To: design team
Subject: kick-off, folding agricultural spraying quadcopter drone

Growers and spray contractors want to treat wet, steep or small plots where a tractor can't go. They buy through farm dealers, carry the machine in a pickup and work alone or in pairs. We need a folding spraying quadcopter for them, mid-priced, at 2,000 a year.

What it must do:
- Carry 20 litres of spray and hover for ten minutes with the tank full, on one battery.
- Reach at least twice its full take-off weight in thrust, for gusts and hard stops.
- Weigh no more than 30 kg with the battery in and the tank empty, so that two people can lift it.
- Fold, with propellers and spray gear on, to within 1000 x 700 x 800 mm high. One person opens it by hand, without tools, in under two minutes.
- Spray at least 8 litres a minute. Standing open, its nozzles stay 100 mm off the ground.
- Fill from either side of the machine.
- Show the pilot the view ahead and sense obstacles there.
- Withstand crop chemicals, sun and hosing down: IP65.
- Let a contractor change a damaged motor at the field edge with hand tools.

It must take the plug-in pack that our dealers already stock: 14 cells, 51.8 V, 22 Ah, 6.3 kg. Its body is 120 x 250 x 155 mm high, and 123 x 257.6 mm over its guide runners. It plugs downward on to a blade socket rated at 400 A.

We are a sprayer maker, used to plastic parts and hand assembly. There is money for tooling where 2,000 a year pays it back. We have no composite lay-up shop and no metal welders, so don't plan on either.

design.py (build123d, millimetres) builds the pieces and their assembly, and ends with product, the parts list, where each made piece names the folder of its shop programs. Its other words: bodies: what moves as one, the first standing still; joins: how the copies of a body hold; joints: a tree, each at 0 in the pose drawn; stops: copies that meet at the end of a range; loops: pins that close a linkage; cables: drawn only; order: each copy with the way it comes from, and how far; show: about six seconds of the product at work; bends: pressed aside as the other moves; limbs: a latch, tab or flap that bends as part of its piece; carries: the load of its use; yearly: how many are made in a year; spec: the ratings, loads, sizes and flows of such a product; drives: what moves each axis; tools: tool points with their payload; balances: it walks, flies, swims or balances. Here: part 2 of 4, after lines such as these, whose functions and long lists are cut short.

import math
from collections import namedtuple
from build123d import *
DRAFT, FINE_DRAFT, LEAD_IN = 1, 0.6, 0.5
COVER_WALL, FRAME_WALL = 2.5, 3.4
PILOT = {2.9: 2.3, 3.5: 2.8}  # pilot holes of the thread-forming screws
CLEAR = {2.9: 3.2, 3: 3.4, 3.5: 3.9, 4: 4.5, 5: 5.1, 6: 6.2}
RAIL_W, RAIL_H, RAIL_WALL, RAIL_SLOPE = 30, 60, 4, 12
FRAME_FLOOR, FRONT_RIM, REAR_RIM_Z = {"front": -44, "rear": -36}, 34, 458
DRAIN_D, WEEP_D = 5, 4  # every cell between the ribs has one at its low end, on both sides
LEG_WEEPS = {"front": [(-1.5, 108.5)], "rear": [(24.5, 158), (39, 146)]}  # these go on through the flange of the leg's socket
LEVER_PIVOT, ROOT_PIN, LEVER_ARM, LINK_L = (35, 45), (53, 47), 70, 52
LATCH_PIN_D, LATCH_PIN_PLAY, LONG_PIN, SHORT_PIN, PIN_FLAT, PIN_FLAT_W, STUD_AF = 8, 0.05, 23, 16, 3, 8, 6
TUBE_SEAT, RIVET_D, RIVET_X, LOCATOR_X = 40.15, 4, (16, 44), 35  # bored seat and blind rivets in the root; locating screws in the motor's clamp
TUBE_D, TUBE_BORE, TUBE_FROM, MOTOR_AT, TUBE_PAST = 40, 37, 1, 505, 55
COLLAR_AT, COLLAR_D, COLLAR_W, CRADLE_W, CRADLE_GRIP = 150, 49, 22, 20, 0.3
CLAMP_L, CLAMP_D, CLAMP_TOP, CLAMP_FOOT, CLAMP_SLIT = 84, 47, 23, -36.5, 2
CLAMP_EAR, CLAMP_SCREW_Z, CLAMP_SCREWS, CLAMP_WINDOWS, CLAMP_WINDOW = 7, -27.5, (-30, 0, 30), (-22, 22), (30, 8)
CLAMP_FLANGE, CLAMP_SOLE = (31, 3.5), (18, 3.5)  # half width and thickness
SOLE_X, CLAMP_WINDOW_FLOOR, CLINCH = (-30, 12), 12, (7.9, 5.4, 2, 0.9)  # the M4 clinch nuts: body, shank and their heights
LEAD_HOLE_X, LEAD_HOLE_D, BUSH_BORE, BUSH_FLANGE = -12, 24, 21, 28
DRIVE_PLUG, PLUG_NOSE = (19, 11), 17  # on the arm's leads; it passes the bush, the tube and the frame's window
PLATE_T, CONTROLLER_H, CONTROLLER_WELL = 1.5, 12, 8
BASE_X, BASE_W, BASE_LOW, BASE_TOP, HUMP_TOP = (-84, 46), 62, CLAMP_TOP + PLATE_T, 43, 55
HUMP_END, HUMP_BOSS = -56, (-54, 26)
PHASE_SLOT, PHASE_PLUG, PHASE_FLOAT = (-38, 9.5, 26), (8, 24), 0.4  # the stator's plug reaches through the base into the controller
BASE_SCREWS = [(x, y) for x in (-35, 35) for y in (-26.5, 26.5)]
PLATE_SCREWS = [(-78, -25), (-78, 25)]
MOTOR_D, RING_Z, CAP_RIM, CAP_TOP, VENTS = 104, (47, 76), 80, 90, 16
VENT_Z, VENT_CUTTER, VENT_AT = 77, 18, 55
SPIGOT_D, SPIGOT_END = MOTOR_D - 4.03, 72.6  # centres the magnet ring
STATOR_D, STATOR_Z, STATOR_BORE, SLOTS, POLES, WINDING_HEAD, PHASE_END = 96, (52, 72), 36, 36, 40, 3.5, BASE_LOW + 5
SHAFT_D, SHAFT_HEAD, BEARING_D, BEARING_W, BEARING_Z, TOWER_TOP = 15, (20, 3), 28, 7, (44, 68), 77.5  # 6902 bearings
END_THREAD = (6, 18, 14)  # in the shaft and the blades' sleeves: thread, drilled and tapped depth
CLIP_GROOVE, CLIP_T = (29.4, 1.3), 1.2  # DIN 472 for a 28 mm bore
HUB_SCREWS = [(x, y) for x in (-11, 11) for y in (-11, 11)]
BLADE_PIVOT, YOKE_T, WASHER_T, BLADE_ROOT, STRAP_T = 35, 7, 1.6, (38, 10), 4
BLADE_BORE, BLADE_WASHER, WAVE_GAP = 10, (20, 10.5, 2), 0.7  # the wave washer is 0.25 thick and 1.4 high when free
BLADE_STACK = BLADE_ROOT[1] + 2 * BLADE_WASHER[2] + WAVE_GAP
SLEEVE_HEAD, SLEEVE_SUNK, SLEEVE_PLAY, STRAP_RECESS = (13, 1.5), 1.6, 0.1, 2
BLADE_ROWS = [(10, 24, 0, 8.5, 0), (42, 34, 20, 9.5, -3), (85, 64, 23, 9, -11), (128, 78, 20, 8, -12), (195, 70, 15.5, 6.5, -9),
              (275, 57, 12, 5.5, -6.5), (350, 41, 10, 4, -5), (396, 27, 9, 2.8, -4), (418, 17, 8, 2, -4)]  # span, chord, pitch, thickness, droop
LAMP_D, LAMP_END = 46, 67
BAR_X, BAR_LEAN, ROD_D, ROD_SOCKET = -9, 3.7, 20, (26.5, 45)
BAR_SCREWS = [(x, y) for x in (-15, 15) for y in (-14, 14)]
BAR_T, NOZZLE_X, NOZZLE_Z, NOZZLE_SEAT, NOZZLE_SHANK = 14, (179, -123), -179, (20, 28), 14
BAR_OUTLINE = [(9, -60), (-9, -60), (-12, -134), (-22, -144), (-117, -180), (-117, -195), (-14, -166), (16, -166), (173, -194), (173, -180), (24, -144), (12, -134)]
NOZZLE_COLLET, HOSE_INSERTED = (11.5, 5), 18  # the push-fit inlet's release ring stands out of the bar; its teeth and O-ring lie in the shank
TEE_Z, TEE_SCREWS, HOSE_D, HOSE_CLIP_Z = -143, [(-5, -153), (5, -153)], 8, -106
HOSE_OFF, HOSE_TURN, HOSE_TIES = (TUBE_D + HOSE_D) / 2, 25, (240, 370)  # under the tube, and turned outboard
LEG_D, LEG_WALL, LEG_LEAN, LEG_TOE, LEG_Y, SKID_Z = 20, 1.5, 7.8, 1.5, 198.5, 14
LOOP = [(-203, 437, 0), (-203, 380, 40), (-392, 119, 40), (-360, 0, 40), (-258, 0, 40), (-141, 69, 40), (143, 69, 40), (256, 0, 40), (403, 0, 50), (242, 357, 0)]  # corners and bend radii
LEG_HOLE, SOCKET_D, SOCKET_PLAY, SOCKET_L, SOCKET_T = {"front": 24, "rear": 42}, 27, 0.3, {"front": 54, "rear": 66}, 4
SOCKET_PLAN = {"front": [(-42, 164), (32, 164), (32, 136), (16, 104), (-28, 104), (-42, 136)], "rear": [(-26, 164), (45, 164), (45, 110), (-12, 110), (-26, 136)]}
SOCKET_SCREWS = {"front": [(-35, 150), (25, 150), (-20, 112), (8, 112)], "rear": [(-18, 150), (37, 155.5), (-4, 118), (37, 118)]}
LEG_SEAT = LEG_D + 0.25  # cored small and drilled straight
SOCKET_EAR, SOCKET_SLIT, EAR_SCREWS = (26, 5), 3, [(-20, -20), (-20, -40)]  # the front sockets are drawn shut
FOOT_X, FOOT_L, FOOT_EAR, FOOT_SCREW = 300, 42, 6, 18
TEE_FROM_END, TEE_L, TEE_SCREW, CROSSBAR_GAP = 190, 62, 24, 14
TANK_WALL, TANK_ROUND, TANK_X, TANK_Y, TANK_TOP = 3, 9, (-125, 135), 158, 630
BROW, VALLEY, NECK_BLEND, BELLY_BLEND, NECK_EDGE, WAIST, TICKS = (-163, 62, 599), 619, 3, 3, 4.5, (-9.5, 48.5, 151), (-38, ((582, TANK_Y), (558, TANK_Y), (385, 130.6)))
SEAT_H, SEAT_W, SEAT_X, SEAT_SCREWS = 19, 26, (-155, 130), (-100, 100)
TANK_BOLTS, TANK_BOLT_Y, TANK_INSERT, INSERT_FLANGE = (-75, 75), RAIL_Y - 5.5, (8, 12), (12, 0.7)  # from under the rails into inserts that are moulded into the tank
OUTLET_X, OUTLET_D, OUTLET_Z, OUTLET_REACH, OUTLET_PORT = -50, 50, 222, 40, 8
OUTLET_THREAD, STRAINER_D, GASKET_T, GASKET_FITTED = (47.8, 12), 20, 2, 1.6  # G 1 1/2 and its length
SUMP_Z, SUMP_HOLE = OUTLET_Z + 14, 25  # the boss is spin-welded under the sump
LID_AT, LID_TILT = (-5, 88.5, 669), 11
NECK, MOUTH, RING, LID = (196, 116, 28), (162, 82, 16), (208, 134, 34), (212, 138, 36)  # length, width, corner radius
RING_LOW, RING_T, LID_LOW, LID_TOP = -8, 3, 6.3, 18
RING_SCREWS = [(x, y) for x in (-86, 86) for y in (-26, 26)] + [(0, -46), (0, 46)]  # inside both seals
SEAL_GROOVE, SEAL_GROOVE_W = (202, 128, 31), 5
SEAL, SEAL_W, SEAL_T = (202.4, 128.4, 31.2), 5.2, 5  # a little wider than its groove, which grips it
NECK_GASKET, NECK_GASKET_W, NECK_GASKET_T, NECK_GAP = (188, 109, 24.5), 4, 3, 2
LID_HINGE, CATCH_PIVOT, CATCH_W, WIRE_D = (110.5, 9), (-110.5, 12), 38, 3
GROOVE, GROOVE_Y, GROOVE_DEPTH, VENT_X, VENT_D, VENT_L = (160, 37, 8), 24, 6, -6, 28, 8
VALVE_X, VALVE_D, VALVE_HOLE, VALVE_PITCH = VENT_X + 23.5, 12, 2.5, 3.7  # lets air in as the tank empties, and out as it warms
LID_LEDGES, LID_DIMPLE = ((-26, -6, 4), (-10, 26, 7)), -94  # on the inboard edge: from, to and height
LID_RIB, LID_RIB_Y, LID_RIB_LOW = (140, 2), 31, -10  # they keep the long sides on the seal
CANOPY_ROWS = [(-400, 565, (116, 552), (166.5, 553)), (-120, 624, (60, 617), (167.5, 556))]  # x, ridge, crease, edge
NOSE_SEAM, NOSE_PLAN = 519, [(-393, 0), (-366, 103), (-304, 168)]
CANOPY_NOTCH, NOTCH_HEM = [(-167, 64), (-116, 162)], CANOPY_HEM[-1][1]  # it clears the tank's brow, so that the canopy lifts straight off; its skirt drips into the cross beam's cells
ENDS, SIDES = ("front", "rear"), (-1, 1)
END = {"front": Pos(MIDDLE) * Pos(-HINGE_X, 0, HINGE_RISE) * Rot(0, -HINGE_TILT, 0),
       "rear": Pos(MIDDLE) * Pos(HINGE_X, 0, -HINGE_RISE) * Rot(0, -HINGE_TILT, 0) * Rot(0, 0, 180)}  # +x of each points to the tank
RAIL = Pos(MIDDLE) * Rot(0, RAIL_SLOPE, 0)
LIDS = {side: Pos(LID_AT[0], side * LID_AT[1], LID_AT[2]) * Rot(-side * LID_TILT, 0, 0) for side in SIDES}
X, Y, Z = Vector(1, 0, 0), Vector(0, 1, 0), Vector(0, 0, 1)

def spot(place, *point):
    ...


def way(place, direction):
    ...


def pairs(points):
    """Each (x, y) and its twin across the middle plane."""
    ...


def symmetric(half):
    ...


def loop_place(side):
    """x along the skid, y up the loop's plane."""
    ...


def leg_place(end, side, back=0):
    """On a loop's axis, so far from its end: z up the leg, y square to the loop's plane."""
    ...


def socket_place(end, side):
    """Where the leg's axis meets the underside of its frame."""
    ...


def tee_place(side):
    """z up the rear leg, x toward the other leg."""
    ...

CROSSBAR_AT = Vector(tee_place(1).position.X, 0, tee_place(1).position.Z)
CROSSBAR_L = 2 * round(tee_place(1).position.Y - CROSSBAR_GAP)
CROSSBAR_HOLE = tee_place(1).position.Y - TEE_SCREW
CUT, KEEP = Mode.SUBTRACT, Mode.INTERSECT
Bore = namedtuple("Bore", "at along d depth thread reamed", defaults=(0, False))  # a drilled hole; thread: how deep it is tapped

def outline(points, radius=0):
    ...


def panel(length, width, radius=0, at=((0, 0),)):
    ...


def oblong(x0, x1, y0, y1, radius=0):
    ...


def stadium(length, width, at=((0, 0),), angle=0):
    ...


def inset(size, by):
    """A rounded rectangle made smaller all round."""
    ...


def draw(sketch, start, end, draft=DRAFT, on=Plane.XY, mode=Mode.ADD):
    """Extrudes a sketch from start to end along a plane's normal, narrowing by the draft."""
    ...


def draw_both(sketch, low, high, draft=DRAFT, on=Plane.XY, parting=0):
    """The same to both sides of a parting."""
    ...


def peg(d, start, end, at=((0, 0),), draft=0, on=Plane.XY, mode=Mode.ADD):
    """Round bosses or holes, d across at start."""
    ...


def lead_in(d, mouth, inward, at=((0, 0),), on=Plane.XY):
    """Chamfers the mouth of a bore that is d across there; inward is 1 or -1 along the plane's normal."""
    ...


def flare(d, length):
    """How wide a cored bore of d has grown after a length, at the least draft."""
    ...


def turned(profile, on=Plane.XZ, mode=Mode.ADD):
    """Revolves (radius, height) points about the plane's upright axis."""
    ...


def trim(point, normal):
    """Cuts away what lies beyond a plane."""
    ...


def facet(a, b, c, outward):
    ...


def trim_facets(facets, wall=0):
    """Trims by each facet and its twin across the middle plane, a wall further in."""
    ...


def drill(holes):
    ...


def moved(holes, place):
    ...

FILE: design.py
def latch_pin(length, hole, flats):
    r = (LATCH_PIN_D - LATCH_PIN_PLAY) / 2
    with BuildPart() as pin:
        turned([(0, -length / 2), (r - 0.5, -length / 2), (r, 0.5 - length / 2), (r, length / 2 - 0.5), (r - 0.5, length / 2), (0, length / 2)])
        for out in flats:
            draw(oblong(out * PIN_FLAT, out * 6, -5, 5), -PIN_FLAT_W / 2, PIN_FLAT_W / 2, 0, mode=CUT)
        drill([hole])
    return pin.part


LONG_PIN_HOLE, SHORT_PIN_HOLE = Bore((PIN_FLAT, 0, 0), -X, CLEAR[4], 9), Bore((PIN_FLAT, 0, 0), -X, 4, 11, 9)


def make_long_pin():
    return latch_pin(LONG_PIN, LONG_PIN_HOLE, SIDES)


def make_short_pin():
    return latch_pin(SHORT_PIN, SHORT_PIN_HOLE, (1,))


STUD_L = LINK_L - 2 * PIN_FLAT


def spacer_stud(thread, flats, length, male):
    """A hexagon spacer, male below and female above."""
    with BuildPart() as stud:
        with BuildSketch():
            RegularPolygon(flats / 2, 6, major_radius=False)
        extrude(amount=length)
        peg(thread, 0, -male)
        peg(thread, length, length - 10, mode=CUT)
    return stud.part


def make_arm_tube():
    """About the motor's axis. The cross holes are drilled in one jig, and so set the motor plumb."""
    with BuildPart() as tube:
        peg(TUBE_D, TUBE_FROM - MOTOR_AT, TUBE_PAST, on=Plane.YZ)
        peg(TUBE_BORE, TUBE_FROM - MOTOR_AT, TUBE_PAST, on=Plane.YZ, mode=CUT)
        peg(LEAD_HOLE_D, 0, TUBE_D, [(LEAD_HOLE_X, 0)], mode=CUT)
        peg(RIVET_D + 0.1, -TUBE_D, TUBE_D, [(x - MOTOR_AT, 0) for x in RIVET_X], on=Plane.XZ, mode=CUT)
        peg(3.1, -TUBE_D, TUBE_D, [(LOCATOR_X, 0)], on=Plane.XZ, mode=CUT)
    return tube.part


COLLAR_EAR, COLLAR_SCREW = 6, 30
COLLAR_HOLES = [Bore((COLLAR_SCREW, COLLAR_EAR, 0), -Y, CLEAR[3], 2 * COLLAR_EAR + 1)]


def make_collar(blank=False):
    with BuildPart() as collar:
        for out in SIDES:
            peg(COLLAR_D, 0, out * COLLAR_W / 2, draft=3)
        with BuildPart():
            draw_both(oblong(20, 37, -COLLAR_EAR, COLLAR_EAR), -COLLAR_W / 2 + 1, COLLAR_W / 2 - 1, FINE_DRAFT)
            for out in SIDES:
                trim((36, 0, out * 3), (1, 0, out))
        for out in SIDES:
            peg(TUBE_D, 0, out * COLLAR_W / 2, draft=-FINE_DRAFT, mode=CUT)
            draw(oblong(15, 40, -1.5, 1.5), out * COLLAR_W / 2, 0, FINE_DRAFT, mode=CUT)
        if not blank:
            drill(COLLAR_HOLES)
    return collar.part


# ---------------------------------------------------------------- drives
def clamp_section():
    """The extruded section, in (y, z)."""
    with BuildSketch() as section:
        Circle(CLAMP_D / 2)
        for y, z0, z1 in ((CLAMP_FLANGE[0], CLAMP_TOP - CLAMP_FLANGE[1], CLAMP_TOP + 2), (CLAMP_EAR, CLAMP_FOOT, -20), (CLAMP_SOLE[0], CLAMP_FOOT, CLAMP_FOOT + CLAMP_SOLE[1])):
            with Locations((0, (z0 + z1) / 2)):
                Rectangle(2 * y, z1 - z0)
        with Locations((0, CLAMP_TOP + 5)):
            Rectangle(80, 10, mode=CUT)
        Circle(TUBE_D / 2 + 0.02, mode=CUT)
    return section.sketch


LOCATOR_HOLES = [Bore((LOCATOR_X, out * CLAMP_D / 2, 0), Y * -out, 3, 7, 5) for out in SIDES]  # their screws reach through the tube's wall
CLAMP_HOLES = [*(Bore((x, y, CLAMP_TOP), -Z, CLEAR[3], 4) for x, y in BASE_SCREWS), Bore((LEAD_HOLE_X, 0, CLAMP_TOP), -Z, LEAD_HOLE_D, 8),
               *(Bore((x, CLAMP_EAR, CLAMP_SCREW_Z), -Y, CLEAR[4], CLAMP_EAR - 0.5) for x in CLAMP_SCREWS),
               *(Bore((x, -CLAMP_EAR, CLAMP_SCREW_Z), Y, CLINCH[1], CLAMP_EAR - 0.5) for x in CLAMP_SCREWS),
               *(Bore((BAR_X + x, y, CLAMP_FOOT), Z, 3, 7, 5) for x, y in BAR_SCREWS),
               *(Bore((x, out * CLAMP_D / 2, 0), Y * -out, 3, 4.5) for x in (-7, 7) for out in SIDES), *LOCATOR_HOLES]


def make_tube_clamp():
    with BuildPart() as clamp:
        draw(clamp_section(), -CLAMP_L / 2, CLAMP_L / 2, 0, Plane.YZ)
        draw(panel(CLAMP_L, CLAMP_SLIT), CLAMP_FOOT, -10, 0, mode=CUT)
        for out, x in zip(SIDES, SOLE_X):
            draw(oblong(x, out * CLAMP_L, -30, 30), CLAMP_FOOT, CLAMP_FOOT + CLAMP_SOLE[1], 0, mode=CUT)
            draw(stadium(*CLAMP_WINDOW, [(x, 0) for x in CLAMP_WINDOWS], 90), out * CLAMP_WINDOW_FLOOR, out * CLAMP_D, 0, Plane.XZ, CUT)
        drill(CLAMP_HOLES)
    return clamp.part


BASE_HOLES = [Bore((x, y, BASE_LOW), Z, 3, 12, 9.5) for x, y in BASE_SCREWS + PLATE_SCREWS]
RIB_FIELD, RIB_FLOOR = (-74, 36), BASE_W / 2 - 1.2
BEARING_SHOULDER, BEARING_BORE, STATOR_SEAT = BEARING_Z[1] + BEARING_W, BEARING_D + 0.01, STATOR_BORE - 0.05  # H7 for the outer rings, which stand still


def make_motor_base(blank=False):
    """A die casting: a tray for the controller, open below, under the stator's tower."""
    (x0, x1), half, stock = BASE_X, BASE_W / 2, 0.5 * blank
    with BuildPart() as base:
        draw(oblong(x0, x1, -half, half, 8), BASE_TOP, BASE_LOW, 1.2)
        draw(oblong(x0, HUMP_END, -half, half, 8), BASE_TOP, HUMP_TOP, 3)
        draw(panel(18, 2.2, at=[((x0 + HUMP_END) / 2, y) for y in range(-24, 25, 6)]), HUMP_TOP - 0.5, HUMP_TOP + 1.5, 5)
        peg(7, BASE_TOP, BASE_TOP + 7, pairs([HUMP_BOSS]), 3)
        peg(3, BASE_TOP + 7, BASE_TOP + 2, pairs([HUMP_BOSS]), 4, mode=CUT)
        peg(STATOR_D - 6, BASE_TOP, BASE_TOP + 2.5, draft=3)
        peg(STATOR_BORE + 4, BASE_TOP, STATOR_Z[0], draft=2)
        peg(STATOR_SEAT + 3.3 * stock, STATOR_Z[0], TOWER_TOP, draft=1.1 * blank)
        draw(stadium(PHASE_SLOT[2], PHASE_SLOT[1], [(PHASE_SLOT[0], 0)], 90), BASE_TOP + 3, BASE_TOP - 3, 4, mode=CUT)
        with BuildPart(mode=CUT):
            draw(oblong(x0 + 3, x1 - 3, 3.4 - half, half - 3.4, 5), BASE_LOW, BASE_TOP - 2, 2.5)
            draw(oblong(x0 + 4.5, HUMP_END - 3.5, 5 - half, half - 5, 4), BASE_TOP - 2, HUMP_TOP - 2.5, 3)
            peg(8.6, BASE_TOP, BASE_LOW, BASE_SCREWS, 2.2, mode=CUT)
            peg(8.4, HUMP_TOP, BASE_LOW, PLATE_SCREWS, 1.5, mode=CUT)
        for out in SIDES:
            draw(panel(RIB_FIELD[1] - RIB_FIELD[0], 1.8, at=[(sum(RIB_FIELD) / 2, z) for z in range(28, 41, 3)]), out * (half + 0.1), out * RIB_FLOOR, 8, Plane.XZ, CUT)
        peg(BEARING_BORE - stock, BASE_TOP - 3, BEARING_SHOULDER - stock, draft=1.7 * blank, mode=CUT)
        peg(24, BEARING_SHOULDER - 1, TOWER_TOP + 1, draft=3, mode=CUT)
        lead_in(BEARING_D, BASE_TOP - 2, 1)
        turned([(STATOR_SEAT / 2 - LEAD_IN, TOWER_TOP), (STATOR_SEAT / 2 + 2, TOWER_TOP), (STATOR_SEAT / 2 + 2, TOWER_TOP - 2 - LEAD_IN)], mode=CUT)
        if blank:
            peg(2.5, BASE_LOW, BASE_LOW + 1, BASE_SCREWS + PLATE_SCREWS, 30, mode=CUT)
        else:
            peg(CLIP_GROOVE[0], BEARING_Z[0], BEARING_Z[0] - CLIP_GROOVE[1], mode=CUT)
            drill(BASE_HOLES)
    return base.part


BASE_PLATE = (BASE_X[0] + 0.5, BASE_X[1] - 0.5, 0.5 - BASE_W / 2, BASE_W / 2 - 0.5, 7.5)
BASE_PLATE_HOLES = [(x, y, CLEAR[3]) for x, y in BASE_SCREWS + PLATE_SCREWS] + [(LEAD_HOLE_X, 0, BUSH_FLANGE + 1)]


def make_base_plate():
    with BuildPart() as plate:
        draw(oblong(*BASE_PLATE), 0, PLATE_T, 0)
        for x, y, d in BASE_PLATE_HOLES:
            peg(d, 0, PLATE_T, [(x, y)], mode=CUT)
    return plate.part

def make_controller():
    """Potted speed controller, bonded on the base plate, with a socket above for the stator and one below for the arm's leads."""
    with BuildPart() as unit:
        draw(oblong(-71, 30, -20, 20, 3), 0, CONTROLLER_H, 0)
        peg(9, CONTROLLER_H, 24, [(-66, y) for y in (-12, 0, 12)])
        with Locations((LEAD_HOLE_X, 0, 0)):
            add(plug_nose(PLUG_NOSE), mode=CUT)
        at, mouth, (wide, long) = [(PHASE_SLOT[0], 0)], CONTROLLER_H + 4, (size + 2 * PHASE_FLOAT for size in PHASE_PLUG)
        draw(stadium(long + 5, wide + 5, at, 90), CONTROLLER_H, mouth, 0)
        draw(stadium(long, wide, at, 90), mouth, PHASE_END - BASE_LOW, 0, mode=CUT)
        draw(stadium(long + 2, wide + 2, at, 90), mouth, mouth - 2, 45, mode=CUT)
    return unit.part


def plug_nose(d):
    """Round, with a flat for its key."""
    with BuildPart() as nose:
        peg(d, 0, CONTROLLER_WELL)
        trim((d / 2 - 1.5, 0, 0), X)
    return nose.part


def make_drive_plug():
    with BuildPart() as plug:
        add(plug_nose(PLUG_NOSE + 0.04))
        chamfer(plug.edges().group_by(Axis.Z)[-1], LEAD_IN)
        peg(DRIVE_PLUG[0], 0, -DRIVE_PLUG[1])
    return plug.part


def make_phase_plug():
    """The three ends of the winding come out in it. It clocks the stator in the base, and the controller's floating contacts slide on to it from below."""
    (wide, long), x = PHASE_PLUG, PHASE_SLOT[0]
    with BuildPart() as plug:
        draw(stadium(long, wide, [(x, 0)], 90), PHASE_END, STATOR_Z[0] - WINDING_HEAD, 0)
        chamfer(plug.edges().group_by(Axis.Z)[0], LEAD_IN)
        peg(4, PHASE_END, PHASE_END + 9, [(x, y) for y in (-7, 0, 7)], mode=CUT)
    return plug.part


def make_lead_bush():
    """Lines the hole through clamp and tube."""
    r, bore, flange = LEAD_HOLE_D / 2, BUSH_BORE / 2, BUSH_FLANGE / 2
    with BuildPart() as bush:
        turned([(bore, PLATE_T + 0.3), (flange, PLATE_T + 0.3), (flange, 0), (r, 0), (r, -7.5), (r - LEAD_IN, -8), (bore, -8)])
    return bush.part


def make_stator():
    low, high = STATOR_Z
    with BuildPart() as stator:
        peg(STATOR_D, low, high)
        with PolarLocations(STATOR_D / 2, SLOTS), Locations((0, 0, (low + high) / 2)):
            Box(6, 2, high - low, mode=CUT)
        with PolarLocations(38, SLOTS), Locations((0, 0, (low + high) / 2)):
            Box(13, 5, high - low + 2 * WINDING_HEAD)
        peg(STATOR_BORE, low, high, mode=CUT)
        with PolarLocations(24.5, 6), Locations((0, 0, (low + high) / 2)):
            Cylinder(4.5, high - low, mode=CUT)
    return stator.part


def make_magnet_ring():
    with BuildPart() as ring:
        peg(MOTOR_D, *RING_Z)
        peg(MOTOR_D - 4, *RING_Z, mode=CUT)
        with PolarLocations(STATOR_D / 2 + 1.5, POLES), Locations((0, 0, sum(STATOR_Z) / 2)):
            Box(2, 6, STATOR_Z[1] - STATOR_Z[0])
    return ring.part


CAP_HOLES = [Bore((x, y, CAP_TOP), -Z, 4, 10, 8) for x, y in HUB_SCREWS]


def make_bell_cap(blank=False):
    """Spigot, bore and hub face are turned in one chucking; the vents are cut above the spigot. The rotor is balanced with its magnet ring."""
    r, stock = MOTOR_D / 2, 0.4 * blank
    lip, hub, spigot = RING_Z[1] - stock, BEARING_SHOULDER - stock, SPIGOT_D / 2
    seat = [(spigot + 0.5, lip), (spigot + 0.35, SPIGOT_END)] if blank else [(spigot, lip), (spigot, SPIGOT_END + LEAD_IN), (spigot - LEAD_IN, SPIGOT_END)]
    with BuildPart() as cap:
        turned([(6.6, CAP_TOP), (24, CAP_TOP), (r - 2, CAP_RIM + 4), (r - 0.2, CAP_RIM + 2.5), (r, CAP_RIM), (r - 0.2, lip), *seat, (r - 4, SPIGOT_END),
                (r - 4.6, CAP_RIM + 1.8), (23, CAP_TOP - 2.5), (21, CAP_TOP - 6), (10.2, CAP_TOP - 6), (9.5, hub), (7.1, hub)])
        if blank:  # a web across the bore takes the sprue
            peg(SHAFT_D, CAP_TOP, CAP_TOP - 2.5)
        else:
            peg(VENT_CUTTER, VENT_Z, CAP_RIM, [tuple(Vector(VENT_AT).rotate(Axis.Z, k * 360 / VENTS))[:2] for k in range(VENTS)], mode=CUT)
            peg(SHAFT_D, CAP_TOP, hub, mode=CUT)
            lead_in(SHAFT_D, CAP_TOP, -1)
            drill(CAP_HOLES)
    return cap.part


# The shaft is ground to k5, and ends short of the lower ring, so that its screw always clamps the stack.
SHAFT_END, SHAFT_GRIP, HUB_SEAT = BEARING_Z[0] + 0.6, 0.005, (SHAFT_D + 0.05, 14)  # the seat in the cap: diameter and length


def make_motor_shaft():
    r, (head, high), (seat, length) = (SHAFT_D + SHAFT_GRIP) / 2, SHAFT_HEAD, HUB_SEAT
    with BuildPart() as shaft:
        turned([(0, CAP_TOP + high), (head / 2 - 0.5, CAP_TOP + high), (head / 2, CAP_TOP + high - 0.5), (head / 2, CAP_TOP), (seat / 2, CAP_TOP), (seat / 2, CAP_TOP - length),
                (r, CAP_TOP - length - 0.5), (r, SHAFT_END + 0.5), (r - 0.5, SHAFT_END), (0, SHAFT_END)])
        drill([Bore((0, 0, SHAFT_END), Z, *END_THREAD)])
    return shaft.part


def ring(outside, bore, length):
    with BuildPart() as tube:
        peg(outside, 0, length)
        peg(bore, 0, length, mode=CUT)
    return tube.part


BEARING_GAP = BEARING_Z[1] - BEARING_Z[0] - BEARING_W
OUTER_SPACER, INNER_SPACER = (BEARING_D - 0.2, 25, BEARING_GAP), (18, SHAFT_D + 0.1, BEARING_GAP)


def make_outer_spacer():
    """Between the bearings' outer rings: it takes the thrust up to the tower's shoulder."""
    return ring(*OUTER_SPACER)


def make_inner_spacer():
    """Between the inner rings, so that the shaft's screw doesn't clamp through the balls."""
    return ring(*INNER_SPACER)


def make_circlip():
    r, eyes = CLIP_GROOVE[0] / 2, [(11.6, -3.4), (11.6, 3.4)]
    with BuildPart() as clip:
        peg(2 * r, 0, CLIP_T)
        peg(2 * r - 4.6, 0, CLIP_T, [(0.6, 0)], mode=CUT)
        peg(4.4, 0, CLIP_T, eyes)
        draw(oblong(0, r + 1, -1.5, 1.5), 0, CLIP_T, 0, mode=CUT)
        peg(2, 0, CLIP_T, eyes, mode=CUT)
    return clip.part


YOKE_WEB, YOKE_R, PAD_R, PIVOTS = 4, 22, 14, [(0, -BLADE_PIVOT), (0, BLADE_PIVOT)]
SLEEVE_SHANK, SLEEVE_SEAT = YOKE_T - SLEEVE_SUNK + BLADE_STACK + STRAP_RECESS, (BLADE_BORE + 0.04, YOKE_T - SLEEVE_SUNK - LEAD_IN)
STRAP, STRAP_WELL = (2 * BLADE_PIVOT + 22, 22), (2 * BLADE_PIVOT + 14, 14, 1.2)


def yoke_flank():
    """Where the straight flank meets the hub's circle and a pad's."""
    slope = math.degrees(math.asin((YOKE_R - PAD_R) / BLADE_PIVOT))
    return [tuple(Vector(0, y) + Vector(r).rotate(Axis.Z, slope))[:2] for y, r in ((0, YOKE_R), (BLADE_PIVOT, PAD_R))]


def yoke_outline():
    (a, b), (c, d) = yoke_flank()
    with BuildSketch() as plan:
        with BuildLine():
            for out in SIDES:
                ThreePointArc((out * a, -b), (out * YOKE_R, 0), (out * a, b))
                ThreePointArc((-c, out * d), (0, out * (BLADE_PIVOT + PAD_R)), (c, out * d))
                for across in SIDES:
                    Line((across * a, out * b), (across * c, out * d))
        make_face()
    return plan.sketch


def make_yoke():
    with BuildPart() as yoke:
        draw(yoke_outline(), 0, YOKE_WEB, 0)
        peg(2 * PAD_R, YOKE_WEB, YOKE_T, PIVOTS)
        peg(SHAFT_HEAD[0] + 0.1, 0, YOKE_WEB, mode=CUT)  # the shaft's head centres it
        peg(CLEAR[4], 0, YOKE_WEB, HUB_SCREWS, mode=CUT)
        peg(BLADE_BORE, 0, YOKE_T, PIVOTS, mode=CUT)
        peg(SLEEVE_HEAD[0] + 1, 0, SLEEVE_SUNK, PIVOTS, mode=CUT)
        lead_in(BLADE_BORE, SLEEVE_SUNK, 1, PIVOTS)
    return yoke.part


def make_blade_sleeve():
    """A sleeve nut, pressed into the yoke from below and seated in the strap: it takes the blade's pull in double shear, and the screw only holds the strap on."""
    r, (head, high), (seat, length), tip = (BLADE_BORE - SLEEVE_PLAY) / 2, SLEEVE_HEAD, SLEEVE_SEAT, -SLEEVE_SHANK
    with BuildPart() as sleeve:
        turned([(0, high), (head / 2 - 0.5, high), (head / 2, high - 0.5), (head / 2, 0), (seat / 2, 0), (seat / 2, -length), (r, -length - 0.5), (r, tip + 0.5), (r - 0.5, tip), (0, tip)])
        drill([Bore((0, 0, tip), Z, *END_THREAD)])
    return sleeve.part


def make_strap():
    with BuildPart() as strap:
        draw(stadium(*STRAP, angle=90), 0, STRAP_T + STRAP_WELL[2], 0)
        draw(stadium(*STRAP_WELL[:2], angle=90), STRAP_T + STRAP_WELL[2], STRAP_T, 0, mode=CUT)
        peg(CLEAR[6], 0, STRAP_T, PIVOTS, mode=CUT)
        peg(BLADE_BORE, 0, STRAP_RECESS, PIVOTS, mode=CUT)
    return strap.part


def aerofoil(x, chord, pitch, thick, droop):
    """A cambered section across the span, its leading edge toward +y."""
    with BuildSketch() as foil:
        with BuildLine():
            lead, trail = (0.45 * chord, 0), (-0.55 * chord, 0)
            Spline(lead, (0.36 * chord, 0.42 * thick), (0.1 * chord, 0.66 * thick), (-0.25 * chord, 0.44 * thick), trail)
            Spline(trail, (-0.25 * chord, -0.14 * thick), (0.1 * chord, -0.34 * thick), (0.36 * chord, -0.28 * thick), lead)
        make_face()
    return Plane.YZ.offset(x) * Pos(0, droop) * Rot(0, 0, pitch) * foil.sketch


def make_ccw_blade():
    d, thick = BLADE_ROOT
    with BuildPart() as blade:
        loft([aerofoil(x, chord, pitch, t * (0.85 if k == 0 else 1), droop - (k == 0)) for k, (x, chord, pitch, t, droop) in enumerate(BLADE_ROWS)])
        peg(d, -thick / 2, thick / 2)
        peg(BLADE_BORE, -thick / 2, thick / 2, mode=CUT)
    return blade.part


def make_cw_blade():
    """Front left and rear right turn clockwise, as their forks are marked, so that the four torques cancel."""
    with BuildPart() as blade:
        add(mirror(make_ccw_blade(), Plane.XZ, mode=Mode.PRIVATE))
    return blade.part


LAMP_SEAT = TUBE_PAST - CLAMP_L / 2


def make_lamp_cap():
    """On the tube's end; z runs outward from the clamp."""
    r, top = LAMP_D / 2, LAMP_END - CLAMP_L / 2
    with BuildPart() as cap:
        turned([(TUBE_D / 2 + 0.25, LEAD_IN), (TUBE_D / 2 + 0.25 + LEAD_IN, 0), (r, 0), (r - 0.3, 15), (r - 1.8, 15), (r - 2.3, top - 4), (r - 6, top), (9, top), (8, top - 1), (0, top - 1), (0, top - 3), (r - 7, top - 3),
                (r - 4.6, top - 5.5), (r - 4.3, LAMP_SEAT), (TUBE_D / 2 + 0.12, LAMP_SEAT)])
        for k in range(8):
            draw(oblong(r - 3, r - 0.5, -1.5, 1.5), 14, top - 5, on=Plane.XY.rotated((0, 0, 45 * k)))
        draw(oblong(-7, 7, -r - 13, -r + 1.5, 2), 0, 13)
        draw(oblong(-4.5, 4.5, -r - 10.5, -r - 1, 1), 0, 10.5, mode=CUT)
    return cap.part


def make_tip_lamp():
    with BuildPart() as lamp:
        peg(TUBE_BORE - 0.1, -6, 0)
        peg(22, 0, 6, draft=25)
    return lamp.part


# ---------------------------------------------------------------- spray bars
ROD_FLANGE, ROD_SCREW_Z = 4, -30
ROD_PLACE = Rot(BAR_LEAN, 0, 0)
ROD_HOLES = [*moved([Bore((x, y, 0), -Z, CLEAR[3], ROD_FLANGE + 0.5) for x, y in BAR_SCREWS], ROD_PLACE),
             *(Bore((0, out * ROD_SOCKET[0] / 2, ROD_SCREW_Z), Y * -out, CLEAR[3], 5) for out in SIDES)]


def make_rod_socket(blank=False):
    """Its flange leans, so that the rod hangs square to the rails."""
    flange = Plane(ROD_PLACE)
    with BuildPart() as socket:
        draw(panel(40, 36, 4), 3, -8)
        trim(flange.offset(-ROD_FLANGE).origin, -flange.z_dir)
        peg(ROD_SOCKET[0], 3, -ROD_SOCKET[1], draft=FINE_DRAFT)
        draw(panel(38, 3), 3, -14)
        trim(flange.origin, flange.z_dir)
        peg(ROD_D + SOCKET_PLAY, -ROD_FLANGE, -ROD_SOCKET[1], draft=-0.5, mode=CUT)
        lead_in(flare(ROD_D + SOCKET_PLAY, ROD_SOCKET[1] - ROD_FLANGE), -ROD_SOCKET[1], 1)
        if not blank:
            drill(ROD_HOLES)
    return socket.part


NOZZLE_SCREW_Z = NOZZLE_Z - 18
NOZZLE_BOSS = NOZZLE_SEAT[0] / 2 + 4
BAR_HOLES = [*(Bore((x, NOZZLE_BOSS, NOZZLE_SCREW_Z), -Y, 3, 11, 9) for x in NOZZLE_X), Bore((0, ROD_D / 2, ROD_SCREW_Z), -Y, CLEAR[3], ROD_D + 1)]
BAR_RIBS = [(15, -151, 50), (-15, -151, -50), (35, -158, -58), (-35, -161, 58), (55, -163, 32), (-55, -168, -28)]  # place and angle


def nozzle_seats():
    with BuildPart() as seats:
        spots = [(x, 0) for x in NOZZLE_X]
        peg(NOZZLE_SHANK + 0.05, NOZZLE_Z - 3, NOZZLE_Z - 100, spots, -0.5)
        peg(NOZZLE_COLLET[0] + 0.5, NOZZLE_Z - 3, NOZZLE_Z, spots, 0.5)
    return seats.part


def rod_core():
    """The inside of the drop rod: one side core forms it."""
    with BuildPart() as core:
        peg(ROD_D - 4.8, 60, -136, draft=0.5)
        trim_facets([((0, 4, -125), (0, 1, -0.045))])
    return core.part


def make_spray_bar(blank=False):
    """A hollow drop rod and a ribbed arch in one; the tee lies on its +y face, and the arch is cored out from the other."""
    front, hollow = Plane.XZ, -BAR_T / 2 + 3
    with BuildPart() as bar:
        draw_both(outline(BAR_OUTLINE), -BAR_T / 2, BAR_T / 2, 9, front)
        peg(ROD_D, -ROD_FLANGE, -70)
        peg(ROD_D, -70, -130, draft=2.6)
        draw(oblong(-9, 9, -131, -114), -BAR_T / 2 - 4, -BAR_T / 2, 5, front, CUT)  # seat of the tee
        peg(NOZZLE_SEAT[0], NOZZLE_Z, NOZZLE_Z - NOZZLE_SEAT[1], [(x, 0) for x in NOZZLE_X])
        peg(6.6, -7.5, -NOZZLE_BOSS, [(x, NOZZLE_SCREW_Z) for x in NOZZLE_X], 3, front)
        draw(panel(3, 6, at=[(out * (HOSE_D + 3) / 2, HOSE_CLIP_Z) for out in SIDES]), -4, -BAR_T / 2 - TEE_R - 3, on=front)  # the hose's clip
        add(rod_core(), mode=CUT)
        with BuildPart(mode=CUT):
            draw(outline([(-6, -139.5), (-10, -137.3), (-19.5, -147.5), (-112.8, -182), (-112.8, -190.3), (-13, -162.4), (15, -162.4), (168.8, -190), (168.8, -182.8), (21.5, -147.7), (10.2, -137.3), (6, -139.5)]), 8, hollow, on=front)
            peg(6, hollow, 3, TEE_SCREWS, DRAFT, front, CUT)
            for x, z, angle in BAR_RIBS:
                draw(panel(40, 2.4), hollow, 8, on=Plane(Location(front) * Pos(x, z) * Rot(0, 0, angle)), mode=CUT)
        peg(PILOT[2.9], 3, -12, TEE_SCREWS, on=front, mode=CUT)
        add(nozzle_seats(), mode=CUT)
        if not blank:
            drill(BAR_HOLES)
    return bar.part


def make_nozzle_body():
    """From the top of its shank, where a push-fit collet grips and seals the hose; the anti-drip valve points to +x."""
    valve = Plane((0, 0, -44), x_dir=Y, z_dir=X)
    with BuildPart() as body:
        turned([(0, 0), (NOZZLE_SHANK / 2, 0), (NOZZLE_SHANK / 2, -25.5), (11, -25.5), (11, -28), (8, -29), (8, -34), (10, -36), (10, -52), (7.5, -55), (7.5, -62), (9, -62), (9, -72), (0, -72)])
        peg(19, 0, 16, on=valve)
        peg(29, 15, 27, on=valve)
        peg(26, 27, 42, draft=22, on=valve)
        for k in range(3):
            draw(panel(31, 3), 15, 38, 0, Plane(Location(valve) * Rot(0, 0, 60 * k)))
        turned([(12, 46), (20, 46), (20, 20), (16, 26), (8, 42)], Plane(Location(valve) * Rot(90, 0, 0)), CUT)
        peg(HOSE_D + 2, 0, NOZZLE_COLLET[1])
        peg(NOZZLE_COLLET[0], NOZZLE_COLLET[1] - 1.5, NOZZLE_COLLET[1])
        peg(HOSE_D, NOZZLE_COLLET[1], -HOSE_INSERTED, mode=CUT)
        peg(4, 0, -72, mode=CUT)
    return body.part


def make_nozzle_cap():
    """Bayonet cap with its flat-fan tip."""
    with BuildPart() as cap:
        turned([(0, -88), (7, -88), (11, -83), (12.5, -72), (12.5, -65), (0, -65)])
        draw(panel(4, 31, 1), -70, -88, 0)
        with PolarLocations(12, 10), Locations((0, 0, -71)):  # grip ribs
            Box(2.4, 2, 11)
        peg(18, -65, -72, mode=CUT)
        peg(2, -72, -88, mode=CUT)
    return cap.part


TEE_R, TEE_REACH = 7, 18


def make_push_tee():
    """8 mm push-fit tee; z is the way its screws go."""
    with BuildPart() as tee:
        peg(2 * TEE_R, -TEE_REACH, TEE_REACH, on=Plane.YZ)
        peg(2 * TEE_R - 0.5, 0, -TEE_REACH, on=Plane.XZ)
        draw(oblong(-10, 10, -14, 0, 2), -TEE_R, -TEE_R + 4, 0)
        peg(8, -TEE_REACH, TEE_REACH, on=Plane.YZ, mode=CUT)
        peg(7.9, 0, -TEE_REACH, on=Plane.XZ, mode=CUT)
        peg(CLEAR[2.9], -TEE_R, 0, [(x, z - TEE_Z) for x, z in TEE_SCREWS], mode=CUT)
    return tee.part


def make_hose_tie():
    """Round tube and hose."""
    with BuildPart() as tie:
        for band, mode in ((1.2, Mode.ADD), (0, CUT)):
            big, small = TUBE_D / 2 + band, HOSE_D / 2 + band
            lean = math.degrees(math.acos((big - small) / HOSE_OFF))
            touch = [Vector(x) + Vector(r).rotate(Axis.Z, lean) for x, r in ((0, big), (HOSE_OFF, small))]
            peg(2 * big, 0, 3.6, mode=mode)
            peg(2 * small, 0, 3.6, [(HOSE_OFF, 0)], mode=mode)
            draw(outline(symmetric([(p.X, p.Y) for p in touch])), 0, 3.6, 0, mode=mode)
    return tie.part


# ---------------------------------------------------------------- landing gear
def loop_path():
    with BuildLine() as path:
        FilletPolyline(*[p[:2] for p in LOOP], radius=[p[2] for p in LOOP[1:-1]])
    return path.wire()


LOOP_HOLES = [Bore(spot(loop_place(1).inverse(), leg_place(end, 1, LEG_HOLE[end]).position) + Z * LEG_D / 2, -Z, CLEAR[4], LEG_D + 1) for end in ENDS]


def make_landing_loop():
    path = loop_path()
    with BuildPart() as loop:
        with BuildSketch(Plane(path @ 0, z_dir=path % 0)):
            Circle(LEG_D / 2)
            Circle(LEG_D / 2 - LEG_WALL, mode=CUT)
        sweep(path=path)
        drill(LOOP_HOLES)
    return loop.part


def socket_across(end, side):
    """The sleeve's diameter at its cross screw."""
    z = (socket_place(end, side).inverse() * leg_place(end, side, LEG_HOLE[end])).position.Z
    return SOCKET_D + 1 - 2 * (20 - z) * math.tan(math.radians(FINE_DRAFT))


def ear_grip(z):
    return 2 * (SOCKET_EAR[1] - (20 - z) * math.tan(math.radians(0.5)))


def ear_holes(end, side):
    """From the outside in."""
    out = math.copysign(1, way(socket_place(end, side).inverse(), Y * side).Y)
    return [Bore((x, out * ear_grip(z) / 2, z), Y * -out, CLEAR[3], ear_grip(z) + 1) for x, z in EAR_SCREWS if end == "front"]


def socket_holes(end, side):
    own, across = socket_place(end, side).inverse(), socket_across(end, side)
    y, length = side if end == "front" else -side, SOCKET_L[end]
    return [Bore((0, 0, -length), Z, LEG_SEAT, length + (own * leg_place(end, side)).position.Z),
            *moved([Bore((x, y * out, FRAME_FLOOR[end]), -Z, CLEAR[4], SOCKET_T + 0.5) for x, out in SOCKET_SCREWS[end]], own * END[end]),
            *moved([Bore((x, y * out, FRAME_FLOOR[end]), -Z, WEEP_D, SOCKET_T + 0.5) for x, out in LEG_WEEPS[end]], own * END[end]), *ear_holes(end, side),
            *moved([Bore((0, across / 2, 0), -Y, CLEAR[4], across + 1)], own * leg_place(end, side, LEG_HOLE[end]))]


def socket_floor(end, side):
    return Plane(socket_place(end, side).inverse() * END[end]).offset(FRAME_FLOOR[end])


def leg_socket(end, side, blank):
    """About the leg's axis; the flange leans to lie under the frame."""
    own, floor, length = socket_place(end, side).inverse(), socket_floor(end, side), SOCKET_L[end]
    y = side if end == "front" else -side
    plan = [tuple(spot(own * END[end], x, y * out, FRAME_FLOOR[end]))[:2] for x, out in SOCKET_PLAN[end]]
    inboard, seat = math.copysign(1, way(own, Y * -side).Y), (own * leg_place(end, side)).position.Z
    with BuildPart() as socket:
        draw(outline(plan, 4), 20, -30)
        trim(floor.offset(-SOCKET_T).origin, -floor.z_dir)
        peg(SOCKET_D + 1, 20, -length, draft=FINE_DRAFT)
        with BuildPart():  # gussets
            behind, low = (22, 4 - length) if end == "front" else (0, -30)
            draw(oblong(-22, behind, -2, 2), 20, low, FINE_DRAFT)
            draw(oblong(-2, 2, 0, inboard * 27), 20, -21, FINE_DRAFT)
            trim((0, inboard * 27, -8), (0, inboard, -1))
        if end == "front":
            draw(oblong(-SOCKET_EAR[0], 0, -SOCKET_EAR[1], SOCKET_EAR[1]), 20, 4 - length, 0.5)
            draw(oblong(-SOCKET_EAR[0] - 1, 0, -SOCKET_SLIT / 2 - 0.2, SOCKET_SLIT / 2 + 0.2), -length, -SOCKET_T - 3, 0.5, mode=CUT)
        trim(floor.origin, floor.z_dir)
        peg(LEG_D - 0.8, seat, -length, draft=-0.5, mode=CUT)
        lead_in(LEG_SEAT, -length, 1)
        peg(LEG_D - 1.2, -length / 2, 20, draft=FINE_DRAFT, mode=CUT)
        if not blank:
            drill(socket_holes(end, side))
    return socket.part


def make_front_left_socket(blank=False):
    return leg_socket("front", -1, blank)


def make_front_right_socket(blank=False):
    return leg_socket("front", 1, blank)


def make_rear_left_socket(blank=False):
    return leg_socket("rear", -1, blank)


def make_rear_right_socket(blank=False):
    return leg_socket("rear", 1, blank)


TEE_HALF = SOCKET_D / 2
TEE_HOLES = moved([Bore(CROSSBAR_AT + Y * CROSSBAR_HOLE + way(tee_place(1), Y) * TEE_HALF, -way(tee_place(1), Y), CLEAR[4], 2 * TEE_HALF + 1)], tee_place(1).inverse())


def make_leg_tee(blank=False):
    with BuildPart() as tee:
        for out in SIDES:
            peg(2 * TEE_HALF, 0, out * TEE_L / 2, draft=FINE_DRAFT)
        with BuildPart():
            draw_both(oblong(0.5, 35, -TEE_HALF, TEE_HALF), -15, 15, FINE_DRAFT)
            for out in SIDES:
                trim((34, 0, out * 9), (1, 0, out * 4))
                trim((35, 0, out * 5), (1, 0, out))
        for out in SIDES:
            peg(LEG_D, 0, out * TEE_L / 2, draft=-0.5, mode=CUT)
            draw(oblong(10, 40, -LEG_D / 2 - 0.3, LEG_D / 2 + 0.3), out * TEE_L / 2, 0, 0.5, mode=CUT)
            draw(oblong(0, 20, -6, 6), out * TEE_L / 2, 0, FINE_DRAFT, mode=CUT)
            draw(oblong(-TEE_HALF - 2, 1.5 - TEE_HALF, -3, 3), out * TEE_L / 2, out * 5, FINE_DRAFT, mode=CUT)  # the sleeve bends along this groove
        if not blank:
            drill(TEE_HOLES)
    return tee.part


CROSSBAR_HOLES = [Bore((LEG_D / 2, 0, z), -X, CLEAR[4], LEG_D + 1) for z in (-CROSSBAR_HOLE, CROSSBAR_HOLE)]


def make_crossbar():
    with BuildPart() as bar:
        peg(LEG_D, -CROSSBAR_L / 2, CROSSBAR_L / 2)
        peg(LEG_D - 2 * LEG_WALL, -CROSSBAR_L / 2, CROSSBAR_L / 2, mode=CUT)
        drill(CROSSBAR_HOLES)
    return bar.part


FOOT_HOLES = [Bore((FOOT_EAR, FOOT_SCREW, 0), -X, CLEAR[4], 2 * FOOT_EAR + 1)]


def make_foot(blank=False):
    """z along the skid, y up."""
    with BuildPart() as foot:
        draw_both(outline([(-10, -SKID_Z), (10, -SKID_Z), (13.5, -8), (13.5, 4), (FOOT_EAR, 13), (FOOT_EAR, 25), (-FOOT_EAR, 25), (-FOOT_EAR, 13), (-13.5, 4), (-13.5, -8)], 3), -FOOT_L / 2, FOOT_L / 2, FINE_DRAFT)
        for out in SIDES:
            trim((0, 25, out * 5), (0, 1, out * 1.1))
            peg(LEG_D, 0, out * FOOT_L / 2, draft=-FINE_DRAFT, mode=CUT)
            draw(oblong(-1.4, 1.4, 5, 30), out * FOOT_L / 2, 0, FINE_DRAFT, mode=CUT)
        if not blank:
            drill(FOOT_HOLES)
    return foot.part


# ---------------------------------------------------------------- tank and lids
def rounded_block(box, facets, wall):
    """The right half of a faceted block with round edges, a wall smaller all round."""
    ((x0, x1), y, (z0, z1)), r = box, TANK_ROUND
    with BuildPart() as block:
        draw(oblong(x0 + r, x1 - r, -OUTLET_D, y - r), z0 + r, z1 - r, 0)
        for point, normal in facets:
            trim(Vector(point) - Vector(normal).normalized() * r, normal)
        offset(amount=r - wall, kind=Kind.ARC)
    return block.part


BROW_UNDERSIDE = [(BROW[0], 0, 585), (-106, 0, 542)]  # over the canopy


def insert_places(side):
    return [RAIL * Pos(sum(SEAT_X) / 2 + x, side * TANK_BOLT_Y, RAIL_H / 2 + SEAT_H) for x in TANK_BOLTS]


def tank_body(wall=0):
    (front, back), seat = TANK_X, Plane(RAIL).offset(RAIL_H / 2 + SEAT_H)
    brow, corner, crest = Vector(BROW), Vector(-113, TANK_Y, 583), Vector(-121, BROW[1], TANK_TOP - 4)
    shoulder = [(seat.origin, -seat.z_dir), facet(brow, corner, brow + Z, -X), facet(brow, crest, brow - Y, Z), facet(brow, corner, crest, Z), (crest + Z * 2, (0, 0.25, 1)), ((0, 0, VALLEY), (0, -0.16, 1)),
                facet((-110, TANK_Y, 598), (115, TANK_Y, 577), (-110, 146, 609), Z), ((back, TANK_Y - 16, 0), (1, 1, 0)), ((back, 0, 585), (1, 0, 0.35)),
                facet(*BROW_UNDERSIDE, Vector(BROW_UNDERSIDE[0]) + Y, -Z)]
    belly = [((front + 4, 100, 0), (-1, 1, 0)), ((122, 0, 470), (1, 0, -0.5)), ((50, 131, 0), (1, 1.4, 0)), ((0, 132, 530), (0, 1, -0.01)),
             ((0, 131, 352), (0, 1, -0.9)), ((front + 4, 0, 335), (-1, 0, -0.5)), ((62, 0, 346), (1, 0, -0.72))]
    with BuildPart() as body:
        add(rounded_block(((brow.X, back), TANK_Y, (470, TANK_TOP + 10)), shoulder, wall))
        with BuildPart() as neck:
            draw(inset(NECK, wall + 0.8), 700, 570, -1, Plane((*LID_AT[:2], 0)))
            top = Plane(LIDS[1]).offset(-NECK_GAP - wall)
            trim(top.origin, top.z_dir)
            fillet(neck.faces().sort_by(Axis.Z)[-1].edges(), NECK_EDGE - wall)
        fillet(body.edges(Select.NEW).sort_by(Axis.Y).sort_by(Axis.X), NECK_BLEND + wall)
        x0, x1, y = WAIST[0] - wall / 4, WAIST[1] + wall / 4, WAIST[2] - wall
        draw(outline([(x, y + out) for x, out in ((x0 - 14, 14), (x0 + 14, 0), (x1 - 14, 0), (x1 + 14, 14))]), 480, 660, 0, mode=CUT)
        add(rounded_block(((front + 4, back - 16), 140, (252, 570)), belly, wall))
        fillet(body.edges(Select.NEW).filter_by(lambda edge: edge.center().Y > -OUTLET_D / 2).sort_by(Axis.X), BELLY_BLEND + wall)
        for place in insert_places(1):
            for d, high in (TANK_INSERT, INSERT_FLANGE):
                with BuildPart(mode=CUT) as boss:  # the wall closes over each insert
                    peg(d + 2 * wall, -1, high + wall, on=Plane(place))
                    if wall:
                        fillet(boss.edges().filter_by(GeomType.CIRCLE).sort_by(Axis.Z)[-1], wall)
        trim((0, 0, 0), -Y)
        mirror(about=Plane.XZ)
        peg(OUTLET_D - 2 * wall, 270, SUMP_Z + wall, [(OUTLET_X, 0)])
        fillet(body.edges(Select.NEW), 2 + wall)
        fillet(body.edges().sort_by(Axis.Z)[0], NECK_EDGE - wall)
    return body.part


TANK_HOLES = [Bore((OUTLET_X, 0, SUMP_Z), Z, SUMP_HOLE, TANK_WALL + 1),
              *(hole for side in SIDES for hole in moved([Bore((x, y, -NECK_GAP), -Z, CLEAR[3], TANK_WALL + 1) for x, y in RING_SCREWS], LIDS[side]))]


def tank_skin():
    """The outside, with its litre marks."""
    with BuildPart() as skin:
        add(tank_body())
        for side in SIDES:
            for z, y in TICKS[1]:
                draw(panel(10, 1.2, at=[(TICKS[0], z)]), side * (y + 1), side * (y - 0.4), 0, Plane.XZ, CUT)
    return skin.part


def make_tank():
    with BuildPart() as tank:
        add(tank_skin())
        add(tank_body(TANK_WALL), mode=CUT)
        for side in SIDES:
            draw(panel(*MOUTH), 0, -NECK_GAP - TANK_WALL - 1, 0, Plane(LIDS[side]), CUT)
        drill(TANK_HOLES)
    return tank.part


def make_outlet_boss():
    """Its pilot centres it in the sump's hole, and its shoulder is welded to the sump's floor."""
    (d, length), high = OUTLET_THREAD, SUMP_Z - OUTLET_Z
    with BuildPart() as boss:
        peg(d, 0, length)
        peg(OUTLET_D - 2 * NECK_EDGE - 1, length, high)
        peg(SUMP_HOLE - 0.2, high, high + TANK_WALL)
        peg(STRAINER_D + 2, 0, high + TANK_WALL, mode=CUT)
    return boss.part


def make_outlet_cap():
    """A strainer with two hose sockets and a drain cock. Its ribbed union nut screws on the tank's boss from outside, with the sockets held toward the pumps."""
    with BuildPart() as cap:
        peg(OUTLET_D + 9, 20, -4)
        with PolarLocations(OUTLET_D / 2 + 4.5, 16), Locations((0, 0, 8)):
            Box(3, 4, 22)
        peg(22, 0, -24)
        peg(18, -62, 0, [(0, -14)], on=Plane.YZ)
        draw(stadium(34, 16, [(0, -14)]), -4, OUTLET_REACH, 0, Plane.YZ)
        peg(26, -70, -60, [(0, -14)], on=Plane.YZ)
        draw(oblong(-52, -40, -3, 3), -8, 14, 0)
        peg(OUTLET_THREAD[0], 0, 20, mode=CUT)
        peg(OUTLET_D + 1, GASKET_FITTED + OUTLET_THREAD[1], 20, mode=CUT)
        peg(STRAINER_D, 0, 16)
        peg(16, 16, -19, mode=CUT)
        peg(HOSE_D, 0, OUTLET_REACH, [(side * OUTLET_PORT, -14) for side in SIDES], on=Plane.YZ, mode=CUT)
    return cap.part


def make_tank_insert(thread=5):
    """Closed, knurled and moulded in."""
    with BuildPart() as insert:
        peg(TANK_INSERT[0], 0, TANK_INSERT[1])
        peg(INSERT_FLANGE[0], 0, INSERT_FLANGE[1])
        if thread:
            peg(thread, 0, TANK_INSERT[1] - 1, mode=CUT)
    return insert.part


KNUCKLE_PITCH, KNUCKLE_W, LID_STOP = 4.7, 4.3, 121
RING_KNUCKLES, LID_KNUCKLES = ([k * KNUCKLE_PITCH for k in range(-n, n + 1, 2)] for n in (5, 6))
RING_HOLES = [Bore((LID_HINGE[0], side * (RING_KNUCKLES[-1] + KNUCKLE_W / 2), LID_HINGE[1]), Y * -side, WIRE_D, 24) for side in SIDES]
CATCH_LIP = (-112, RING_LOW + 3)

def make_neck_ring(blank=False):
    (x, z), top, edge = LID_HINGE, RING_T + 3, RING[0] / 2 - 2
    with BuildPart() as collar:
        draw(panel(*RING), RING_LOW, top)
        draw(inset(RING, COVER_WALL), RING_LOW, 0, mode=CUT)
        draw(panel(*MOUTH), 0, top, mode=CUT)
        draw(panel(*SEAL_GROOVE), top, RING_T, 0, mode=CUT)
        with BuildPart():  # rib inside the seal
            draw(inset(SEAL_GROOVE, SEAL_GROOVE_W), RING_T - 0.5, top - 0.6, 0)
            draw(inset(SEAL_GROOVE, SEAL_GROOVE_W + 1.6), RING_T - 0.5, top, 0, mode=CUT)
        draw(oblong(CATCH_LIP[0], 1 - RING[0] / 2, -14, 14), RING_LOW, CATCH_LIP[1])
        for y in RING_KNUCKLES:
            with BuildPart():
                draw(oblong(edge, LID_STOP, y - KNUCKLE_W / 2, y + KNUCKLE_W / 2), RING_LOW, z + 5)
                draw(outline([(edge, RING_LOW), (edge, top), (x - 3.5, top), (x - 3.2, z + 2), (x - 1.4, z + 3.5), (x + 1.4, z + 3.5), (x + 3.6, z + 0.5), (LID_STOP, z + 0.5), (LID_STOP, RING_LOW)]), -40, 40, 0, Plane.XZ, KEEP)
        peg(7, 0, -NECK_GAP, RING_SCREWS, DRAFT)  # they stop on the tank, and so set the gasket's squeeze
        peg(CLEAR[3], -NECK_GAP, top, RING_SCREWS, mode=CUT)
        if not blank:
            drill(RING_HOLES)
    return collar.part


def foam_band(size, width, thick):
    """Closed-cell."""
    with BuildPart() as band:
        draw(panel(*size), 0, thick, 0)
        draw(inset(size, width), 0, thick, 0, mode=CUT)
    return band.part


def make_lid_seal():
    return foam_band(SEAL, SEAL_W, SEAL_T)


def make_neck_gasket():
    return foam_band(NECK_GASKET, NECK_GASKET_W, NECK_GASKET_T)


def knurled_pin(length, knurl):
    with BuildPart() as pin:
        peg(WIRE_D, 0, length)
        peg(WIRE_D + 0.08, length - knurl, length)
    return pin.part


LID_HOLES = [Bore((x, side * y, z), Y * -side, d, depth) for side in SIDES
             for (x, z), y, d, depth in ((LID_HINGE, LID_KNUCKLES[-1] + KNUCKLE_W / 2, WIRE_D + 0.2, 31), (CATCH_PIVOT, CATCH_W / 2 + 5.5, WIRE_D, 7))]
VENT_PLAN, VENT_TOP, VENT_TAB = [(-42, 14), (-20, 30), (28, 27), (42, 12)], LID_TOP + 6, (-26, 4, 26, 44, 3)


def lid(vent, blank):
    wall, grooves = COVER_WALL, [(0, -GROOVE_Y), (0, GROOVE_Y)]
    with BuildPart() as cover:
        draw(panel(*LID), LID_LOW, LID_TOP, 2)
        fillet(cover.edges().group_by(Axis.Z)[-1], 2)
        draw(inset(LID, wall), LID_LOW, LID_TOP - wall, 2, mode=CUT)
        with BuildPart():  # rib that presses the seal
            draw(inset(SEAL_GROOVE, 1.5), LID_TOP - wall, RING_T + SEAL_T - 1.5)
            draw(inset(SEAL_GROOVE, 3.2), RING_T + SEAL_T - 1.5, LID_TOP - wall, mode=CUT)
        draw(panel(GROOVE[0] + wall, GROOVE[1] + wall, GROOVE[2] + 1.5, grooves), LID_TOP - wall, LID_TOP - GROOVE_DEPTH - wall, 25)
        draw(panel(*GROOVE, grooves), LID_TOP, LID_TOP - GROOVE_DEPTH, 25, mode=CUT)
        draw(panel(*LID_RIB, at=pairs([(0, LID_RIB_Y)])), LID_TOP - GROOVE_DEPTH - 1, LID_RIB_LOW, FINE_DRAFT)
        draw(panel(10.5, KNUCKLE_W, 1, [(LID_HINGE[0] - 1.7, y) for y in LID_KNUCKLES]), LID_LOW, LID_TOP - 4)
        draw(panel(11, 5, 1.5, pairs([(CATCH_PIVOT[0] + 1.3, CATCH_W / 2 + 3)])), LID_LOW, LID_TOP - 1.5)
        inboard = -1 if vent else 1
        for x0, x1, high in LID_LEDGES:
            draw(oblong(x0, x1, inboard * (LID[1] / 2 - 1.5), inboard * (LID[1] / 2 + high / 5)), LID_LOW, LID_LOW + high, 3)
        peg(3, LID_TOP, LID_TOP - 0.6, [(LID_DIMPLE, 0)], 20, mode=CUT)
        if vent:
            plan = [(VENT_X + 0.85 * x, 0.85 * y) for x, y in VENT_PLAN]
            draw(outline(symmetric(plan), 5), LID_TOP - GROOVE_DEPTH - 1, VENT_TOP, 4)
            draw(outline(symmetric([(VENT_X + 0.77 * x, 0.74 * y) for x, y in VENT_PLAN]), 4), LID_TOP - GROOVE_DEPTH - 4, VENT_TOP - wall, 4, mode=CUT)
            peg(VENT_D + 4, VENT_TOP - 1, VENT_TOP - VENT_L, [(VENT_X, 0)], DRAFT)
            draw(panel(19, VALVE_D + 3, at=[(VALVE_X, 0)]), VENT_TOP - 1, VENT_TOP - 2 * wall)  # the valve's seat, in a well that is open under the cap
            peg(VALVE_D - 1, VENT_TOP, VENT_TOP - wall, [(VALVE_X, 0)], DRAFT, mode=CUT)
            draw(oblong(VALVE_X, VALVE_X + 15, -3, 3), VENT_TOP, VENT_TOP - 1.5, mode=CUT)
            peg(VALVE_HOLE, VENT_TOP - wall, VENT_TOP - 2 * wall, [(VALVE_X, k * VALVE_PITCH) for k in (-1, 0, 1)], mode=CUT)
            peg(VENT_D, VENT_TOP, VENT_TOP - VENT_L, [(VENT_X, 0)], -0.5, mode=CUT)
        if not blank:
            drill(LID_HOLES)
    return cover.part


def make_lid(blank=False):
    return lid(False, blank)


def make_vent_lid(blank=False):
    return lid(True, blank)


def make_vent_cap():
    with BuildPart() as cap:
        draw(outline(symmetric(VENT_PLAN), 6), 0, 6, 12)
        draw(outline(symmetric([(0.84 * x, 0.78 * y) for x, y in VENT_PLAN]), 4), 6, 3, 20, mode=CUT)
        draw(outline(symmetric([(0.7 * x, 0.5 * y) for x, y in VENT_PLAN]), 3), 3, 4, 30)
        peg(5, 4, 4.8, draft=30)
        draw(oblong(*VENT_TAB), 0, 3)  # thumb tab
        draw(oblong(-24, 2, 41, 43.8), 0, -5, 2)
        r = VENT_D / 2  # a soft plug, squeezed in the bore, whose bead springs out below it
        turned([(r - 1.9, 0), (r + 0.4, 0), (r + 0.3, -VENT_L), (r + 0.7, -VENT_L - 0.5), (r - 0.4, -VENT_L - 2.5), (r - 1.7, -VENT_L - 2.5)])
    return cap.part


def make_air_valve():
    """Its umbrella lies under the seat."""
    r = VALVE_HOLE / 2
    with BuildPart() as valve:
        turned([(0, -1.5), (2, -1.4), (VALVE_D / 2, -0.4), (VALVE_D / 2, 0), (r, 0), (r, COVER_WALL), (r + 0.5, COVER_WALL), (r - 0.4, COVER_WALL + 2), (0, COVER_WALL + 2)])
    return valve.part


CATCH_SECTION = [(3.2, 1.5), (1.5, 3.3), (-0.5, 5.6), (-2.5, 5.2), (-4.6, 0), (-4.6, -18.5), (-7, -22.5), (-15, -24.5), (-15, -27), (-5.5, -25.3), (4.8, -22.8), (4.8, -21.9), (1.2, -20.05), (-1.9, -20.05), (-1.9, -4), (2, -3), (3.4, -1)]


def make_catch():
    """About its pivot; y is up."""
    with BuildPart() as catch:
        draw_both(outline(CATCH_SECTION), -CATCH_W / 2, CATCH_W / 2, 0.5)
        for out in SIDES:
            peg(WIRE_D - 0.06, 0, out * CATCH_W / 2, draft=-0.5, mode=CUT)
    return catch.part


def make_strainer():
    with BuildPart() as basket:
        draw(inset(MOUTH, -1.9), 0, 1.5, 0)
        draw(inset(MOUTH, 1), 0, -50, 8)
        draw(inset(MOUTH, 2), 1.5, -49, 8, mode=CUT)
    return basket.part


# ---------------------------------------------------------------- covers
def canopy_body(wall=0):
    tip, cheek, corner = ((x, y, NOSE_SEAM + 3) for x, y in NOSE_PLAN)
    with BuildPart() as body:
        sections = []
        for x, ridge, (y1, z1), (y2, z2) in CANOPY_ROWS:
            half = [(ridge - 1.03 * wall, 0), (z1 - 1.08 * wall, y1), (z2 - 0.8 * wall, y2 - wall), (500, y2 + 1.5 - wall)]
            sections.append(Plane.YZ.offset(x) * outline([(y, z) for z, y in symmetric(half)]))
        loft(sections, ruled=True)
        trim_facets([facet(tip, cheek, (-362, 0, 573), -X), facet(cheek, corner, (-338, 103, 567), -X),
                     facet(tip, cheek, Vector(tip) + Vector(0.06, 0, 3), -X), facet(cheek, corner, Vector(cheek) + Vector(0.06, 0, 3), -X),
                     ((-191, 0, 609), (1, 0, 1.08)), ((-130, 0, 549), (1, 0, 0.03))], wall)
        draw(outline(symmetric([(x - wall, y + 0.6 * wall) for x, y in CANOPY_NOTCH])), 610, 495, DRAFT, mode=CUT)
    return body.part


def screw_wells(spots, seam):
    """Screw seats sunk in a cover's sloping wall, just above its seam."""
    peg(6.4, seam + 3, seam + 45, spots, -DRAFT, mode=CUT)
    peg(CLEAR[2.9], seam, seam + 4, spots, mode=CUT)
